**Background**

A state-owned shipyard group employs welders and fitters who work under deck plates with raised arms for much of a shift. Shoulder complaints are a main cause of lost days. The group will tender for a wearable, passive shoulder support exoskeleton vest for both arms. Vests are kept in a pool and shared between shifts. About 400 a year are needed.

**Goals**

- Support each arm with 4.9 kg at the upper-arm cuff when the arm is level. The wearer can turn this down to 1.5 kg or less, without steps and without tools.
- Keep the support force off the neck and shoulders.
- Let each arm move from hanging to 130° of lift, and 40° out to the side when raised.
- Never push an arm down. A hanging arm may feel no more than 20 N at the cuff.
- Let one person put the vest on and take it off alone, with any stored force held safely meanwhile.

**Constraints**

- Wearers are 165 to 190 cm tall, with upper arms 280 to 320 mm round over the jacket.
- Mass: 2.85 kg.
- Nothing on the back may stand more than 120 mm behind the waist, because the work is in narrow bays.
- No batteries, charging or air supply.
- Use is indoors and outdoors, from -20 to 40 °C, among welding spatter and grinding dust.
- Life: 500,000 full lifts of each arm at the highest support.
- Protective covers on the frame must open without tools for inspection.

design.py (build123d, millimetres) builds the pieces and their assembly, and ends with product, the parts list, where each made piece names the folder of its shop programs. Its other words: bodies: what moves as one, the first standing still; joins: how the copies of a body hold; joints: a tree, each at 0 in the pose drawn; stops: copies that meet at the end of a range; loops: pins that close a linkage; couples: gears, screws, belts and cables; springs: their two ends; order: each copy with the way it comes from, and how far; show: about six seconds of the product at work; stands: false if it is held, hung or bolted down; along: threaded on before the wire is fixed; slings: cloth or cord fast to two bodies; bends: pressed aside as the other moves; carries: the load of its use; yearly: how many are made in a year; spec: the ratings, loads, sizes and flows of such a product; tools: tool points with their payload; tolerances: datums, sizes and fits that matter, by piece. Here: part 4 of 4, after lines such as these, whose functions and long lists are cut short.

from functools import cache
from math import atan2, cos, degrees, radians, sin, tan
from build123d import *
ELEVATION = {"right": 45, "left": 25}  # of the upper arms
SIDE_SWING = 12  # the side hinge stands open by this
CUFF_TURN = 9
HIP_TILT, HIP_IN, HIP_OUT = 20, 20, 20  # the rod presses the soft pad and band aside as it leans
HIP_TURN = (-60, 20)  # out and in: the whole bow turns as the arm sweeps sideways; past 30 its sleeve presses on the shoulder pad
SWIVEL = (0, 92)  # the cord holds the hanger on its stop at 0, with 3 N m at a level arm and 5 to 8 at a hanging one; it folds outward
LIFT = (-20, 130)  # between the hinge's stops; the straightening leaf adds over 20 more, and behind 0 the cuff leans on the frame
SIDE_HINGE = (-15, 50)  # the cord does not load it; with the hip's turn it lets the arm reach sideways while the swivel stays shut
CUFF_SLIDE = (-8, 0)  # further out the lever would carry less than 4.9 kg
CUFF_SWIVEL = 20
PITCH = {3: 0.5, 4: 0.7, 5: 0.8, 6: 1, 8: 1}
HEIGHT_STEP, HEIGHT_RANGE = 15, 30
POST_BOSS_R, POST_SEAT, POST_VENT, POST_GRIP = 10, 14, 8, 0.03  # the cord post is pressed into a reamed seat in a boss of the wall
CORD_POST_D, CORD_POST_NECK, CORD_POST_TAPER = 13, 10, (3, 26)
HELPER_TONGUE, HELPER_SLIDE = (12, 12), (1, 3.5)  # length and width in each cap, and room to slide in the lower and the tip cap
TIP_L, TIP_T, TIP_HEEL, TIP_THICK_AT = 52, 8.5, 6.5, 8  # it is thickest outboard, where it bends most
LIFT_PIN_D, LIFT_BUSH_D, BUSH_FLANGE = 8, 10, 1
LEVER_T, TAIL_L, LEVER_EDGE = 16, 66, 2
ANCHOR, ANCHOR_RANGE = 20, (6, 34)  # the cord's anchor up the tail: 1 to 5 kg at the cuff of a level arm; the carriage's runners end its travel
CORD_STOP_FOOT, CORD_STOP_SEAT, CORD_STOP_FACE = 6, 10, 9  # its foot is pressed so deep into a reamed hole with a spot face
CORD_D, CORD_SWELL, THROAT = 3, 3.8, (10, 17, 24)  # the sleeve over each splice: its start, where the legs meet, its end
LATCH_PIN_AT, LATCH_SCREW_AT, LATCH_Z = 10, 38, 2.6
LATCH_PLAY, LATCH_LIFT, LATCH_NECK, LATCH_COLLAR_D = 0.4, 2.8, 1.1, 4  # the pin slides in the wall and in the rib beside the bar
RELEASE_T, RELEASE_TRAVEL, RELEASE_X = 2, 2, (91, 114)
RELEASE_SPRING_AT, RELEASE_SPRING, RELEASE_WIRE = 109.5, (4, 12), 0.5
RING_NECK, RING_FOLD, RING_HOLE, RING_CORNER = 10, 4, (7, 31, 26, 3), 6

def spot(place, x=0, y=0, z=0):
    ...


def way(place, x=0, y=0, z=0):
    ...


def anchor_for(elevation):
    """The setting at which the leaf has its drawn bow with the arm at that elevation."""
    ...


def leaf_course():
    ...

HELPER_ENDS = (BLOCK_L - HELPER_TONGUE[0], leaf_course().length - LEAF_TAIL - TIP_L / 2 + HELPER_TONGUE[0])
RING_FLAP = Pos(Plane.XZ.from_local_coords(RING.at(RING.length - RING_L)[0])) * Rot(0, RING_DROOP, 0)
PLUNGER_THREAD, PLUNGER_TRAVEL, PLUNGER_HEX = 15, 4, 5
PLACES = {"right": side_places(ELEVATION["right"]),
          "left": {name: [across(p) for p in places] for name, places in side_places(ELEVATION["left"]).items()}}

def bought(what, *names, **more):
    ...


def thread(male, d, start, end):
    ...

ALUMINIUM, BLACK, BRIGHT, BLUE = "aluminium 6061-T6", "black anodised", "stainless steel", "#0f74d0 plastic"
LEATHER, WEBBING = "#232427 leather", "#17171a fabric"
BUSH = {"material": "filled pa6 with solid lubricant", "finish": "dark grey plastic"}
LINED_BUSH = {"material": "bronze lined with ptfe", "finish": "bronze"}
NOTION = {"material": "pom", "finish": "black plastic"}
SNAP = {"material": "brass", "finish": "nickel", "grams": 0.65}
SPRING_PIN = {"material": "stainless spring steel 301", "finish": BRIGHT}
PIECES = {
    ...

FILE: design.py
    # All threads in metal but the lead screw's go together with medium thread lock
    **bought("ISO4762 M4x25", "Socket screw", finish=BRIGHT),
    **bought("ISO7380 M4x8", "Guard screw", "Lift screw, thread lock", finish=BRIGHT),
    **bought("ISO7380 M4x10", "Bar screw", finish=BRIGHT),
    **bought("ISO10642 M4x12", "Clamp screw", finish=BRIGHT),
    **bought("ISO10642 M4x8", "Cord cap screw, thread lock", finish="black zinc flake"),
    **bought("ISO10642 M3x8", "Button screw", finish=BRIGHT),
    **bought("ISO10642 M3x10", "Hanger screw", finish=BRIGHT),
    **bought("ISO7380 M3x8", "Cover screw", finish=BRIGHT),
    **bought("ISO7380 M3x6", "Cuff screw", finish=BRIGHT),
    **bought("ISO4762 M3x16", "Grip screw", finish=BRIGHT),
    **bought("ISO4026 M3x4", "Swivel set screw", finish=BRIGHT),
    **bought("ISO4026 M3x3", "Hinge set screw", finish=BRIGHT),
    **bought("TAPPING 2.9x9.5", "Housing screw", finish=BRIGHT),
    **bought("TAPPING 2.2x6.5", "Latch screw", finish="black zinc flake"),
    **bought("ISO2338 6x50", "Swivel pin", finish=BRIGHT),
    **bought("ISO2338 6x35", "Side hinge pin", finish="black zinc flake"),
    **bought("hardened dowel pin 8 m6 x 24, stainless C1, ISO 8734", "Lift stop pin", material="stainless steel 420", finish=BRIGHT, grams=9.3),
    **bought("DIN6799 4", "Screw clip", finish=BRIGHT),
    **bought("large washer ISO7093 M4, 12 x 1, stainless", "Lift washer", material="stainless steel 304", finish=BRIGHT, grams=0.8),
    **bought("slotted spring pin ISO 8752 3 x 12, stainless", "Shank pin", **SPRING_PIN, grams=0.4),
    **bought("slotted spring pin ISO 8752 4 x 22, stainless", "Rod stop pin", **SPRING_PIN, grams=1.4),
    **bought("slotted spring pin ISO 8752 3 x 8, stainless", "Rod end pin", **SPRING_PIN, grams=0.27),
    **bought("slotted spring pin ISO 8752 4 x 50, stainless", "Swivel stop pin", **SPRING_PIN, grams=3),
    **bought("slotted spring pin ISO 8752 2.5 x 14, stainless", "Crank pin", **SPRING_PIN, grams=0.35),
    **bought("slotted spring pin ISO 8752 3 x 5, stainless", "Cuff stop pin", **SPRING_PIN, grams=0.2),
    **bought("flanged composite bush 8 x 10 x 9.5, flange 15", "Lift bush", **LINED_BUSH, grams=2.7),
    **bought("flanged plain bush 8 x 10 x 4, flange 15, plastic", "Eye bush", **BUSH, grams=0.3),
    **bought("flanged composite bush 6 x 8 x 8, flange 12", "Swivel bush", "Side hinge bush", **LINED_BUSH, grams=1.8),
    **bought("flanged plain bush 5 x 7 x 5, flange 11, plastic", "Screw bush", **BUSH, grams=0.22),
    **bought("index plunger M8x1, pin 4, travel 4, no rest position", "Index plunger body", material="stainless steel 303", finish=BRIGHT, grams=6,
             threads=thread(True, 8, (0, 0, 0), (0, 0, -PLUNGER_THREAD))),
    **bought("index plunger M8x1, pin 4, travel 4, no rest position", "Index plunger knob", material="stainless pin with a pa6 knob", finish="black", grams=6),
    **bought("side-release buckle 50 mm, acetal, black", "Belt buckle socket", "Belt buckle plug", **NOTION, grams=11.5),
    **bought("side-release buckle 25 mm, acetal, black", "Side buckle socket", "Side buckle plug", "Chest buckle socket", "Chest buckle plug", **NOTION, grams=3),
    **bought("ladder lock buckle 50 mm, acetal, black", "Belt adjuster", **NOTION, grams=6),
    **bought("ladder lock buckle 25 mm, acetal, black", "Back slider", **NOTION, grams=2),
    **bought("ladder lock buckle 20 mm, acetal, black", "Front adjuster", **NOTION, grams=1.8),
    **bought("strap slider 30 mm, acetal, black", "Cuff slider", **NOTION, grams=2),
    **bought("magnetic snap clasp for 30 mm webbing", "Clasp base", "Clasp top", **NOTION, grams=4),
    **bought("hook-and-loop tape 20 mm, adhesive hook and sew-on loop", "Sleeve pad", material="fabric", finish=WEBBING, grams=0.5),
    **bought("hook-and-loop tape 50 mm, sew-on", "Band tape", material="fabric", finish=WEBBING, grams=1),
    **bought("RIVET 3x3.5", "Cuff rivet", finish="blackened steel"),
    **bought("semi-tubular rivet 2.5 x 5, oval head, steel, grips 3.5", "Backing rivet", material="zinc steel", finish="zinc steel", grams=0.217, set=True),
    **bought("ring press stud 15 mm, set in thin leather", "Press stud cap", "Press stud socket", "Press stud stud", "Press stud post", **SNAP),
    **bought("ring press stud 15 mm with long post", "Cuff snap cap", "Cuff snap socket", "Cuff snap stud", "Cuff snap post", **SNAP),
}
SUPPORT_KG, PEAK_TORQUE, CORD_PULL = 4.9, 9, 440  # of each side at its highest setting: kg at the cuff, N m, N
FLEX_AT = 235  # along the leaf: the middle of its bending
WEARER = {"hip.tilt": 0, "hip.lean": 0, "hip.turn": 0, "shoulder swivel": 0}  # what the wearer holds while the bow works
SLEEVE = ["sleeve inner", "inner welt", "sleeve gusset", "outer welt", "sleeve outer", "sleeve flap"]
CUFF_SNAP = ["Cuff snap post", "Cuff snap stud", "Cuff snap socket", "Cuff snap cap"]


def snaps(picks):
    return [f"Press stud {part}#{picks}" for part in ("cap", "socket", "stud", "post")]

class Side:
    """The bodies, joints, joins and assembly steps of one side."""

    def __init__(self, name):
        self.name, self.places, self.sign = name, PLACES[name], 1 if name == "right" else -1

    def all(self, *pieces):
        """This side's copies; a name in lower case is a handed piece, and each digit after a # picks one copy."""
        copies = []
        for piece in pieces:
            piece, _, pick = piece.partition("#")
            if piece.islower():
                copies.append(f"{self.name.title()} {piece}-1")
            elif piece not in self.places:
                copies.append(f"{piece}-1")
            else:
                count = len(self.places[piece])
                copies += [f"{piece}-{k + count * (self.sign < 0)}" for k in (map(int, pick) if pick else range(1, count + 1))]
        return copies

    def one(self, piece):
        return self.all(piece)[0]

    def its(self, word):
        return f"{self.name} {word}"

    def bodies(self):
        return {self.its(body): self.all(*pieces) for body, pieces in {
            "rod": ["Hip rod", "Ball end", "Shank pin", "Rod stop pin", "Rod end pin", "Rod loop", "rod strap", "Leaf spring", "Helper leaf", *SLEEVE, "cord pouch"],
            "ring": ["Rod ring"],
            "frame": ["Lower block", "Rod glide", "Rod guard", "Guard screw", "Index plunger body", "Lower cap", "Clamp screw#1234", "Sleeve pad#1", *snaps("123"),
                      "Cord post", "Cord eye#2", "Eye bush#34", "Cord splice#2", "Cord sleeve#2", "Cord cap#2", "Cord cap screw, thread lock#2"],
            "plunger": ["Index plunger knob"],
            "tip": ["Tip block", "Tip cap", "Clamp screw#5678", "Tether button", "Button screw", "Swivel pin", "Swivel set screw", "Swivel stop pin", "Sleeve pad#2", *snaps("45")],
            "hanger": ["hanger", "Swivel bush", "Pivot housing", "Hanger screw", "Lift bush", "Stop buffer"],
            "lever": ["lever", "Lift pin", "Lift washer", "Lift screw, thread lock", "Lift stop pin", "Cord stop", "Lever cover", "Cover screw", "Screw bush", "Side hinge bush"],
            "lead screw": ["Lead screw", "Screw clip", "Crank collar", "Crank pin"],
            "crank": ["Crank", "Crank grip", "Grip screw"],
            "carriage": ["Carriage", "Pointer", "Cord cap#1", "Cord cap screw, thread lock#1"],
            "eye": ["Cord eye#1", "Eye bush#12", "Cord splice#1", "Cord sleeve#1"],
            "cord": ["Cord"],
            "bar": ["Bar socket", "Side hinge pin", "Hinge set screw", "Arm bar", "Bar screw"],
            "housing": ["Arm housing", "Housing base", "Housing screw", "Latch spring", "Latch screw", "Release spring"],
            "latch": ["Latch pin"],
            "first button": ["Release button#1"],
            "second button": ["Release button#2"],
            "cuff": ["Cuff stud", "Cuff stop pin", "Cuff screw", "Cuff shell", "Cuff cover", "Cuff foam", "Cuff lining", "Cuff binding", "Cuff tab", "Cuff strap",
                     "Cuff slider", "Clasp base", "Clasp top", "Cuff rivet", *CUFF_SNAP],
        }.items()}

    def joint(self, name, kind, on, moves, place, axis, travel=None, after=None, **more):
        """Axes are given for the right side, so that a value means the same on both."""
        place = self.places[place][0] if isinstance(place, str) else place
        axis = way(place, axis[0], axis[1] * self.sign, axis[2]) * (1 if kind == "slide" else self.sign)
        if travel:
            more["range"] = travel
        if after:
            after = {**(WEARER if "arm lift" in (name, *after) else {}), **after}
            more["after"] = {self.its(joint): value for joint, value in after.items() if joint != name}
        return {"name": self.its(name), "type": kind, "on": on if on == "harness" else self.its(on), "moves": self.its(moves),
                "at": tuple(place.position), "axis": tuple(axis), **more}

    def joints(self):
        elevation = ELEVATION[self.name]
        about = lambda ends, drawn: [round(end - drawn, 2) for end in ends]
        setting = about(ANCHOR_RANGE, anchor_for(elevation))
        bow = leaf_course().at(FLEX_AT)[0]
        raised = 100 - elevation
        lean, turn = (sorted(end * self.sign for end in ends) for ends in ((-HIP_OUT, HIP_IN), HIP_TURN))
        return [
            self.joint("hip", "ball", "harness", "rod", "Hip rod", (0, 0, self.sign), {"tilt": [-HIP_TILT, HIP_TILT], "lean": lean, "turn": turn},
                       {"shoulder swivel": 15, "side hinge": HIP_IN, "arm lift": raised + 30}, holds_by="load"),
            # The rod passes loosely through the tab, which follows it and twists its strap
            self.joint("ring swing", "ball", "rod", "ring", self.places["Rod ring"][0] * RING_FLAP * Pos(sum(RING_HOLE[:2]) / 2, 0, 0), (0, 0, 1), slack=True),
            self.joint("height", "slide", "rod", "frame", "Lower block", (1, 0, 0), [-HEIGHT_RANGE, HEIGHT_RANGE], {"height lock": PLUNGER_TRAVEL},
                       holds_by=self.all("Index plunger knob", "Hip rod")),
            self.joint("height lock", "slide", "frame", "plunger", "Index plunger knob", (0, 0, 1), [0, PLUNGER_TRAVEL]),
            # The leaf bends all along, by up to 38 degrees at the top setting, and twists by up to 10
            self.joint("leaf flex", "hinge", "frame", "tip", self.places["Leaf spring"][0] * Pos(bow.X, 0, bow.Y), (0, 1, 0), [-30, 30], flexes=self.one("Leaf spring")),
            self.joint("shoulder swivel", "hinge", "tip", "hanger", "hanger", (0, -1, 0), list(SWIVEL), {"arm lift": raised}, holds_by="load"),
            self.joint("arm lift", "hinge", "hanger", "lever", "lever", (0, 0, 1), about(LIFT, elevation), {"hip.lean": -2 * self.sign}, holds_by="load"),
            self.joint("force screw", "hinge", "lever", "lead screw", "Lead screw", (0, 0, -self.sign), [round(mm / PITCH[5] * 360) for mm in setting],
                       {"arm lift": raised, "crank fold": 180}),
            self.joint("crank fold", "hinge", "lead screw", "crank", "Crank", (0, -1, 0), [0, 180], {"arm lift": raised}, holds_by=self.all("Crank pin", "Crank")),
            self.joint("force setting", "slide", "lever", "carriage", "Carriage", (1, 0, 0), setting),
            self.joint("cord eye", "hinge", "carriage", "eye", "Cord eye", (0, 0, 1)),
            # The cord bends every way where it leaves its eye
            self.joint("cord bend", "hinge", "eye", "cord", self.places["Cord eye"][0] * Pos(THROAT[2], 0, 0), (0, 1, 0), [-90, 90], flexes=self.one("Cord")),
            self.joint("side hinge", "hinge", "lever", "bar", "Bar socket", (0, -1, 0), about(SIDE_HINGE, SIDE_SWING), {"shoulder swivel": 35, "arm lift": raised}, holds_by="load"),
            self.joint("cuff setting", "slide", "bar", "housing", "Arm housing", (1, 0, 0), list(CUFF_SLIDE), {"latch lift": LATCH_LIFT}, holds_by=self.all("Latch pin", "Arm bar")),
            self.joint("latch lift", "slide", "housing", "latch", "Latch pin", (0, 0, 1), [0, LATCH_LIFT]),
            self.joint("first release", "slide", "housing", "first button", "Release spring", (0, 0, self.sign), [0, RELEASE_TRAVEL]),
            self.joint("second release", "slide", "housing", "second button", "Release spring", (0, 0, -self.sign), [0, RELEASE_TRAVEL]),
            self.joint("cuff swivel", "hinge", "housing", "cuff", "Cuff stud", (0, 0, 1), about((-CUFF_SWIVEL, CUFF_SWIVEL), -CUFF_TURN), holds_by="load"),
        ]

    def stops(self):
        ranges = {joint["name"]: joint.get("range") for joint in self.joints()}
        return [{"joint": self.its(joint), "at": ranges[self.its(joint)][end], "between": self.all(*pair)} for joint, ends, *pair in [
            ("height", [0], "Lower block", "Rod stop pin"), ("height", [1], "Rod glide", "Rod end pin"),
            ("shoulder swivel", [0], "hanger", "Swivel stop pin#1"), ("shoulder swivel", [1], "hanger", "Tip block"),
            ("arm lift", [0], "Lift stop pin", "Pivot housing"), ("arm lift", [1], "Lift stop pin", "Stop buffer"),
            ("side hinge", [0, 1], "Bar socket", "lever"), ("cuff setting", [0, 1], "Arm housing", "Arm bar"),
            ("cuff swivel", [0, 1], "Cuff stop pin", "Housing base"), ("crank fold", [0, 1], "Crank", "Lead screw"),
            ("latch lift", [1], "Latch pin", "Arm housing")] for end in ends]

    def joins(self):
        found, pads, half = [], ("hip", "Shoulder", "Cuff"), "socket" if self.sign > 0 else "plug"
        back = "Back strap" if self.sign > 0 else "Back tab"
        for how, pairs in {
            "press": [("Shank pin", "Ball end"), ("Shank pin", "Hip rod"), ("Rod stop pin", "Hip rod"), ("Rod end pin", "Hip rod"), ("Swivel stop pin", "Tip block"),
                      ("Lift bush", "Pivot housing"), ("Stop buffer", "Pivot housing"), ("Lift pin", "lever"), ("Lift stop pin", "lever"),
                      ("Screw bush", "lever"), ("Side hinge bush", "lever"), ("Eye bush#12", "Cord eye#1"), ("Eye bush#34", "Cord eye#2"),
                      ("Crank pin", "Lead screw"), ("Cuff stop pin", "Cuff stud"), ("Swivel bush", "hanger"), ("Cord post", "Lower block"), ("Cord stop", "lever")],
            "crimp": [(f"Cord sleeve#{k}", f"Cord splice#{k}") for k in "12"],  # shrunk on
            "clamp": [("Lower cap", "Leaf spring"), ("Tip cap", "Leaf spring")],
            "glue": [("Pointer", "Carriage"), ("Sleeve pad#1", "Lower block"), ("Sleeve pad#2", "Tip block"), *[(f"{pad} lining", f"{pad} foam") for pad in pads]],
            "linked": [("Rod loop", "Hip rod"), *[(f"Cord splice#{k}", f"Cord eye#{k}") for k in "12"]],
            "stake": [("Backing rivet", "Backing plate")],
            # Straps with a free end are threaded through their adjusters, and hold there by friction
            "sew": [*[(f"{pad} binding", f"{pad} {layer}") for pad in pads for layer in ("cover", "lining")], ("hip cover", "hip stiffener"),
                    ("belt strap", "hip cover"), ("hip panel", "belt strap"), ("Socket band", "belt strap"), ("Hang loop", "hip stiffener"),
                    ("Band tape", "belt strap"), ("Band tape", "Socket band"), ("front strap", "Front adjuster"), ("front tab", "Front adjuster"), (back, "Back slider"),
                    ("belt strap", "Belt adjuster"), ("belt strap", f"Belt buckle {half}"), ("chest strap", f"Chest buckle {half}"),
                    ("Buckle tab", "Side buckle socket"), ("Ring strap", "Side buckle plug"), ("Ring strap", "hip stiffener"), ("Ring strap", "Rod ring"),
                    *[(strap, "Shoulder cover") for strap in (back, "chest strap", "front tab", "rear strap", "tether")],
                    ("rod strap", "rear strap"), ("rod strap", "Rod loop"), ("front strap", "Buckle tab"), ("rear strap", "front strap"),
                    ("Cuff tab", "Cuff cover"), ("cord pouch", "sleeve gusset"),
                    ("Cuff strap", "Clasp top"), ("Cuff strap", "Cuff slider"), *[("Sleeve pad", piece) for piece in SLEEVE[:3]],
                    *zip(SLEEVE, SLEEVE[1:5]), ("outer welt", "sleeve flap"), ("sleeve gusset", "sleeve outer")],
        }.items():
            found += [[copy, self.one(b), how] for a, b in pairs for copy in self.all(a)]
        return found

    def bends(self):
        """Cord, leather and webbing give way to what swings against them."""
        return [[self.one(soft), copy] for soft, others in {
            "cord pouch": ["Cord", "Cord sleeve#2"],
            **{part: ["Cord stop"] for part in ("Cord", "Cord splice#1", "Cord sleeve#1")},
            "sleeve outer": ["hanger", "Index plunger knob", "Cord post", "Cuff binding"],
            **{panel: ["Shoulder binding", "Shoulder cover"] for panel in SLEEVE[:3]},
            "sleeve flap": ["hanger"],
            "tether": ["Leaf spring", "hanger"],
            "Socket band": ["Hip rod", "Ball end"],
            **{f"hip {layer}": ["Hip rod", "Rod ring"] for layer in ("cover", "binding")},
            "Ring strap": ["Hip rod"],
            "outer welt": ["hanger", "Lift screw, thread lock", "Shoulder binding"],
            "front strap": ["Lower block", "Rod guard", "Cuff shell"],
            "rear strap": ["Lower block", "Rod guard", "Sleeve pad#1", "Leaf spring", "Lower cap"],
        }.items() for copy in self.all(*others)]

    def springs(self):
        place, latch = self.places["Release spring"][0], self.places["Latch spring"][0]
        ends = [tuple(spot(place, z=z)) for z in (0, RELEASE_SPRING[1])][::self.sign]
        return [{"copy": self.one(piece), "from": [self.its(a), tuple(p)], "to": [self.its(b), tuple(q)]} for piece, a, p, b, q in [
            ("Release spring", "first button", ends[0], "second button", ends[1]),
            ("Latch spring", "housing", spot(latch, LATCH_SCREW_AT), "latch", spot(latch, LATCH_PIN_AT)),
            ("Leaf spring", "frame", self.places["Lower cap"][0].position, "tip", self.places["Tip cap"][0].position),
            ("Helper leaf", "frame", spot(self.places["Lower cap"][0], HELPER_ENDS[0]), "tip", spot(self.places["Tip cap"][0], y=self.sign * (HELPER_TONGUE[0] - TIP_L / 2)))]]

    def put(self, piece, source=None, travel=40, by=None, **more):
        """Steps that bring a piece's copies in. source is the side they come from: in each copy's own axes, or in those of the piece named by."""
        copies = [f"@{self.its(piece[1:])}"] if piece[0] == "@" else self.all(piece)
        if not source:
            return [{"put": [copy], **more} for copy in copies]
        places = self.places[(by or piece).partition("#")[0]]
        place = lambda copy: places[0 if by else (int(copy.rpartition("-")[2]) - 1) % len(places)]
        return [{"put": [copy], "from": tuple(way(place(copy), source[0], source[1] * self.sign, source[2])), "travel": travel, **more} for copy in copies]

    def unit(self, pieces, source, travel=30):
        return [{**self.put(pieces[0], source, travel)[0], "put": self.all(*pieces)}]

    def sewn(self, *pieces, how="threaded"):
        # Harness and sleeves are sewn and get their press studs on the bench, and are then threaded or wrapped on whole
        return [step for piece in pieces for step in self.put(piece, in_place=how)]

    def group(self, name, *steps):
        return [{"group": self.its(name), "steps": sum(steps, [])}]

    def press_studs(self, picks):
        return [step for k in picks for step in self.unit(snaps(k), Z)]

    def frame_steps(self):
        put, group = self.put, self.group
        squeeze = {button: tuple(way(self.places["Release spring"][0], z=side * self.sign * RELEASE_TRAVEL)) for button, side in zip(self.all("Release button"), (1, -1))}
        return sum([
            group("crank", put("Crank"), put("Crank grip", Z), put("Grip screw", Z)),
            group("lever", put("lever"), put("Lift stop pin", NZ), put("Lift pin", Z), put("Cord stop", Z), put("Side hinge bush", Z, 15), put("Screw bush", Z), put("Carriage", NZ),
                  put("Lead screw", Z, 70), put("Screw clip", NX), put("Lever cover", NZ, by="lever"), put("Cover screw", Z), put("Crank collar", Z), put("@crank", Z, by="Crank"),
                  put("Crank pin", Z, by="lever"), put("Pointer", Z, by="Carriage")),
            group("hanger", put("hanger"), put("Swivel bush", Z), put("Pivot housing", NZ), put("Hanger screw", Z), put("Lift bush", Z), put("Stop buffer", Z, by="Pivot housing"),
                  put("@lever", Z, by="lever"), put("Lift washer", Z), put("Lift screw, thread lock", Z)),
            group("rod", put("Hip rod"), put("Rod stop pin", Z), put("Rod end pin", NZ), put("Ball end", NZ), put("Shank pin", Z)),
            group("upper eye", put("Cord eye#1"), put("Eye bush#12", Z)), group("lower eye", put("Cord eye#2"), put("Eye bush#34", Z)),
            group("bar", put("Bar socket"), put("Arm bar", NZ), put("Bar screw", Z)),
            group("latch", put("Latch spring"), put("Latch pin", NZ)),
            group("housing", put("Arm housing"), put("Release button", NZ, by="Arm housing"), put("Release spring", NZ, by="Arm housing"), put("@bar", NZ, by="Arm housing"),
                  put("@latch", Y, by="Latch spring"), put("Latch screw", Z), put("Housing base", NZ, by="Arm housing"), put("Housing screw", Z)),
            group("cuff pad", put("Cuff foam"), put("Cuff cover", Y, 110), put("Cuff lining", Y, 110), self.sewn("Cuff binding", how="wound")),
            group("cuff", put("Cuff stud"), put("Cuff stop pin", Z), put("Cuff shell", NZ), put("Cuff screw", Z, 15), put("Clasp base", Z), self.sewn("Cuff strap"), put("Cuff slider", along=self.one("Cuff strap")),
                  put("Cuff rivet", Z, 15), self.sewn("Cuff tab"), put("Cuff snap post", NZ, 10), self.unit(CUFF_SNAP[1:], Z),
                  put("@cuff pad", NY, 110, by="Cuff shell"), put("Clasp top", Z)),
            # The leaves go in slack, and are bowed in a guarded fixture while the cord, spliced round its thimbles on the bench, is slipped on
            group("frame", put("Lower block"), put("Cord post", Z), put("@rod", NZ, by="Lower block"), put("Rod glide", NZ), put("Rod guard", NZ), put("Guard screw", Z),
                  self.unit(["Index plunger body", "Index plunger knob"], Z),
                  put("Leaf spring", Z, by="Lower block"), put("Helper leaf", Z, by="Lower block"), put("Lower cap", Z), put("Clamp screw#1234", Z),
                  put("Tip block", NZ), put("Tip cap", Z), put("Clamp screw#5678", Z), put("@hanger", X, by="Tip block"), put("Swivel pin", Y, 60, by="Tip block"),
                  put("Swivel set screw", Z), put("Swivel stop pin", Y, 60, by="Tip block"), put("@upper eye", Z, by="Cord eye"), put("@lower eye", Z, by="Cord post"),
                  [{"put": self.all("Cord", "Cord splice"), "in_place": "tied"}], *[put(f"Cord sleeve#{k}", along=self.one(f"Cord splice#{k}")) for k in "12"],
                  put("Cord cap", Z), put("Cord cap screw, thread lock", Z),
                  put("@housing", X, by="Bar socket"), put("Side hinge pin", Y, by="Bar socket"), put("Hinge set screw", Z, 10),
                  put("@cuff", NZ, by="Cuff stud", aside=squeeze)),
        ], [])

    def pad_steps(self):
        put, inward = self.put, {"source": NZ, "travel": 30, "by": "Socket cap"}
        return sum([
            self.group("hip plate", put("hip stiffener"), put("Backing plate", Z), put("Backing rivet", Z, 15)),
            self.group("hip pad", put("hip cover"), put("@hip plate", **inward), put("Ring strap", **inward), put("hip foam", **inward), put("Hang loop", **inward), put("hip lining", **inward),
                       self.sewn("hip binding", how="wound"), self.sewn("belt strap"), put("hip panel", Z, by="Socket cap"), put("Band tape", Z)),
            self.group("shoulder pad", put("Shoulder foam"), put("Shoulder cover", Z), put("Shoulder lining", NZ), self.sewn("Shoulder binding", how="wound")),
        ], [])

    def fitting_steps(self):
        put = self.put
        return sum([
            # The band's rear end and the tab's neck are sewn on the bench; here the one is only pressed shut and the other slipped over the ball
            put("Socket base", NZ), put("@frame", Z, 80, by="Socket cap"), put("Socket cap", Z), put("Socket screw", Z), put("Socket band", Z),
            self.sewn("Rod ring", "Rod loop"), [{"put": self.all("Side buckle socket", "Side buckle plug"), "along": self.one("Ring strap")}],
            self.sewn("Buckle tab", "front strap", "rear strap"), put("@shoulder pad", Z, by="Shoulder foam"), self.sewn("rod strap", "tether"), put("Tether button", Z), put("Button screw", Z),
            put("Front adjuster", along=self.one("front strap")), self.sewn("front tab"),
            put("Sleeve pad", NZ, 4), self.sewn(*SLEEVE, "cord pouch", how="wound"), self.press_studs("12345"),
        ], [])


X, Y, Z, NX, NY, NZ = (1, 0, 0), (0, 1, 0), (0, 0, 1), (-1, 0, 0), (0, -1, 0), (0, 0, -1)
RIGHT, LEFT = SIDES = [Side(name) for name in PLACES]


def pose(seconds, right, left=None, turn=0):
    move = {}
    for side, (lift, swivel, hinge, cuff, tilt) in zip(SIDES, (right, left or right)):
        joints = {**WEARER, "hip.tilt": tilt, "hip.turn": -turn * side.sign, "shoulder swivel": swivel, "arm lift": lift - ELEVATION[side.name], "side hinge": hinge, "cuff swivel": cuff}
        move.update({side.its(joint): value for joint, value in joints.items()})
    return {"move": move, "seconds": seconds}


product = {
    "name": "Passive shoulder support exoskeleton vest",
    "yearly": 400,
    "pieces": PIECES,
    "bodies": {"harness": ["Right hip stiffener-1"], **SIDES[0].bodies(), **SIDES[1].bodies()},
    "joins": [join for side in SIDES for join in side.joins()],
    "joints": [joint for side in SIDES for joint in side.joints()],
    "stops": [stop for side in SIDES for stop in side.stops()],
    "loops": [{"between": [side.its("cord"), side.its("frame")], "type": "ball", "at": tuple(side.places["Cord"][0].position), "axis": [0, 1, 0]} for side in SIDES],
    "couples": [{"follows": side.its("force setting"), "drive": side.its("force screw"), "ratio": PITCH[5] / 360, "between": side.all("Carriage", "Lead screw")} for side in SIDES],
    "bends": [pair for side in SIDES for pair in side.bends()],
    "springs": [spring for side in SIDES for spring in side.springs()],
    "slings": [sling for side in SIDES for sling in [
        [side.one("Ring strap"), "harness", side.its("ring")], [side.one("rod strap"), "harness", side.its("rod")], [side.one("tether"), "harness", side.its("tip")],
        *[[copy, side.its("frame"), side.its("tip")] for copy in side.all(*SLEEVE)]]],
    "order": [
        *RIGHT.pad_steps(), *LEFT.pad_steps(), *RIGHT.frame_steps(), *LEFT.frame_steps(),
        {"put": ["@right hip pad"]}, {"put": ["Belt adjuster-1"], "along": "Right belt strap-1"}, {"put": ["@left hip pad"], "from": Y, "travel": 40},
        {"put": ["Belt buckle socket-1", "Belt buckle plug-1"], "from": X, "travel": 30},
        *RIGHT.fitting_steps(), *LEFT.fitting_steps(), *RIGHT.sewn("Back strap"), {"put": ["Back slider-1"], "along": "Back strap-1"}, *LEFT.sewn("Back tab"),
        {"put": ["Chest buckle socket-1", "Chest buckle plug-1"], "from": X, "travel": 30}, *RIGHT.sewn("chest strap"), *LEFT.sewn("chest strap"),
    ],
    "show": [
        pose(1.5, (130, 8, 0, 9, 6)),
        pose(0.8, (130, 8, 0, 9, 6), (85, 5, 0, 5, 4)),
        pose(0.9, (85, 5, 0, 5, 3), (130, 8, 0, 9, 6)),
        pose(1.1, (90, 8, 33, 9, 1), turn=15),
        pose(1.2, (10, 2, 0, 5, 0)),
        pose(0.8, (ELEVATION["right"], 0, 0, 0, 0), (ELEVATION["left"], 0, 0, 0, 0)),
    ],
    "tools": [{"on": side.one("Cuff shell"), "at": tuple(side.places["Cuff shell"][0].position), "payload_kg": SUPPORT_KG} for side in SIDES],
    "carries": [{"on": side.all("Cuff shell"), "newtons": round(SUPPORT_KG * 9.81)} for side in SIDES],
    # The pressed ends of post, pin and stop are tight in their H7 seats over the whole band
    "tolerances": {piece: {"general": "ISO 2768-mK", "features": [{"at": [0, 0, -seat / 2], "d": d, "size": "h6", "ra": 0.8}]}
                   for piece, seat, d in (("Cord post", POST_SEAT, CORD_POST_D + POST_GRIP), ("Lift pin", LEVER_T, LIFT_PIN_D + POST_GRIP),
                                          ("Cord stop", CORD_STOP_SEAT, CORD_STOP_FOOT + POST_GRIP))},
    "stands": False,  # it is worn
    "spec": {
        "grams": 2850, "use": "outdoor", "celsius": [-20, 40],
        "work": [{"drive": side.its("force screw"), "by": "finger", "out": side.its("force setting"), "travel": ANCHOR_RANGE[1] - ANCHOR_RANGE[0], "newtons": CORD_PULL}
                 for side in SIDES],
        "loads": [{"joint": side.its("arm lift"), "newton_metres": PEAK_TORQUE} for side in SIDES],
    },
}
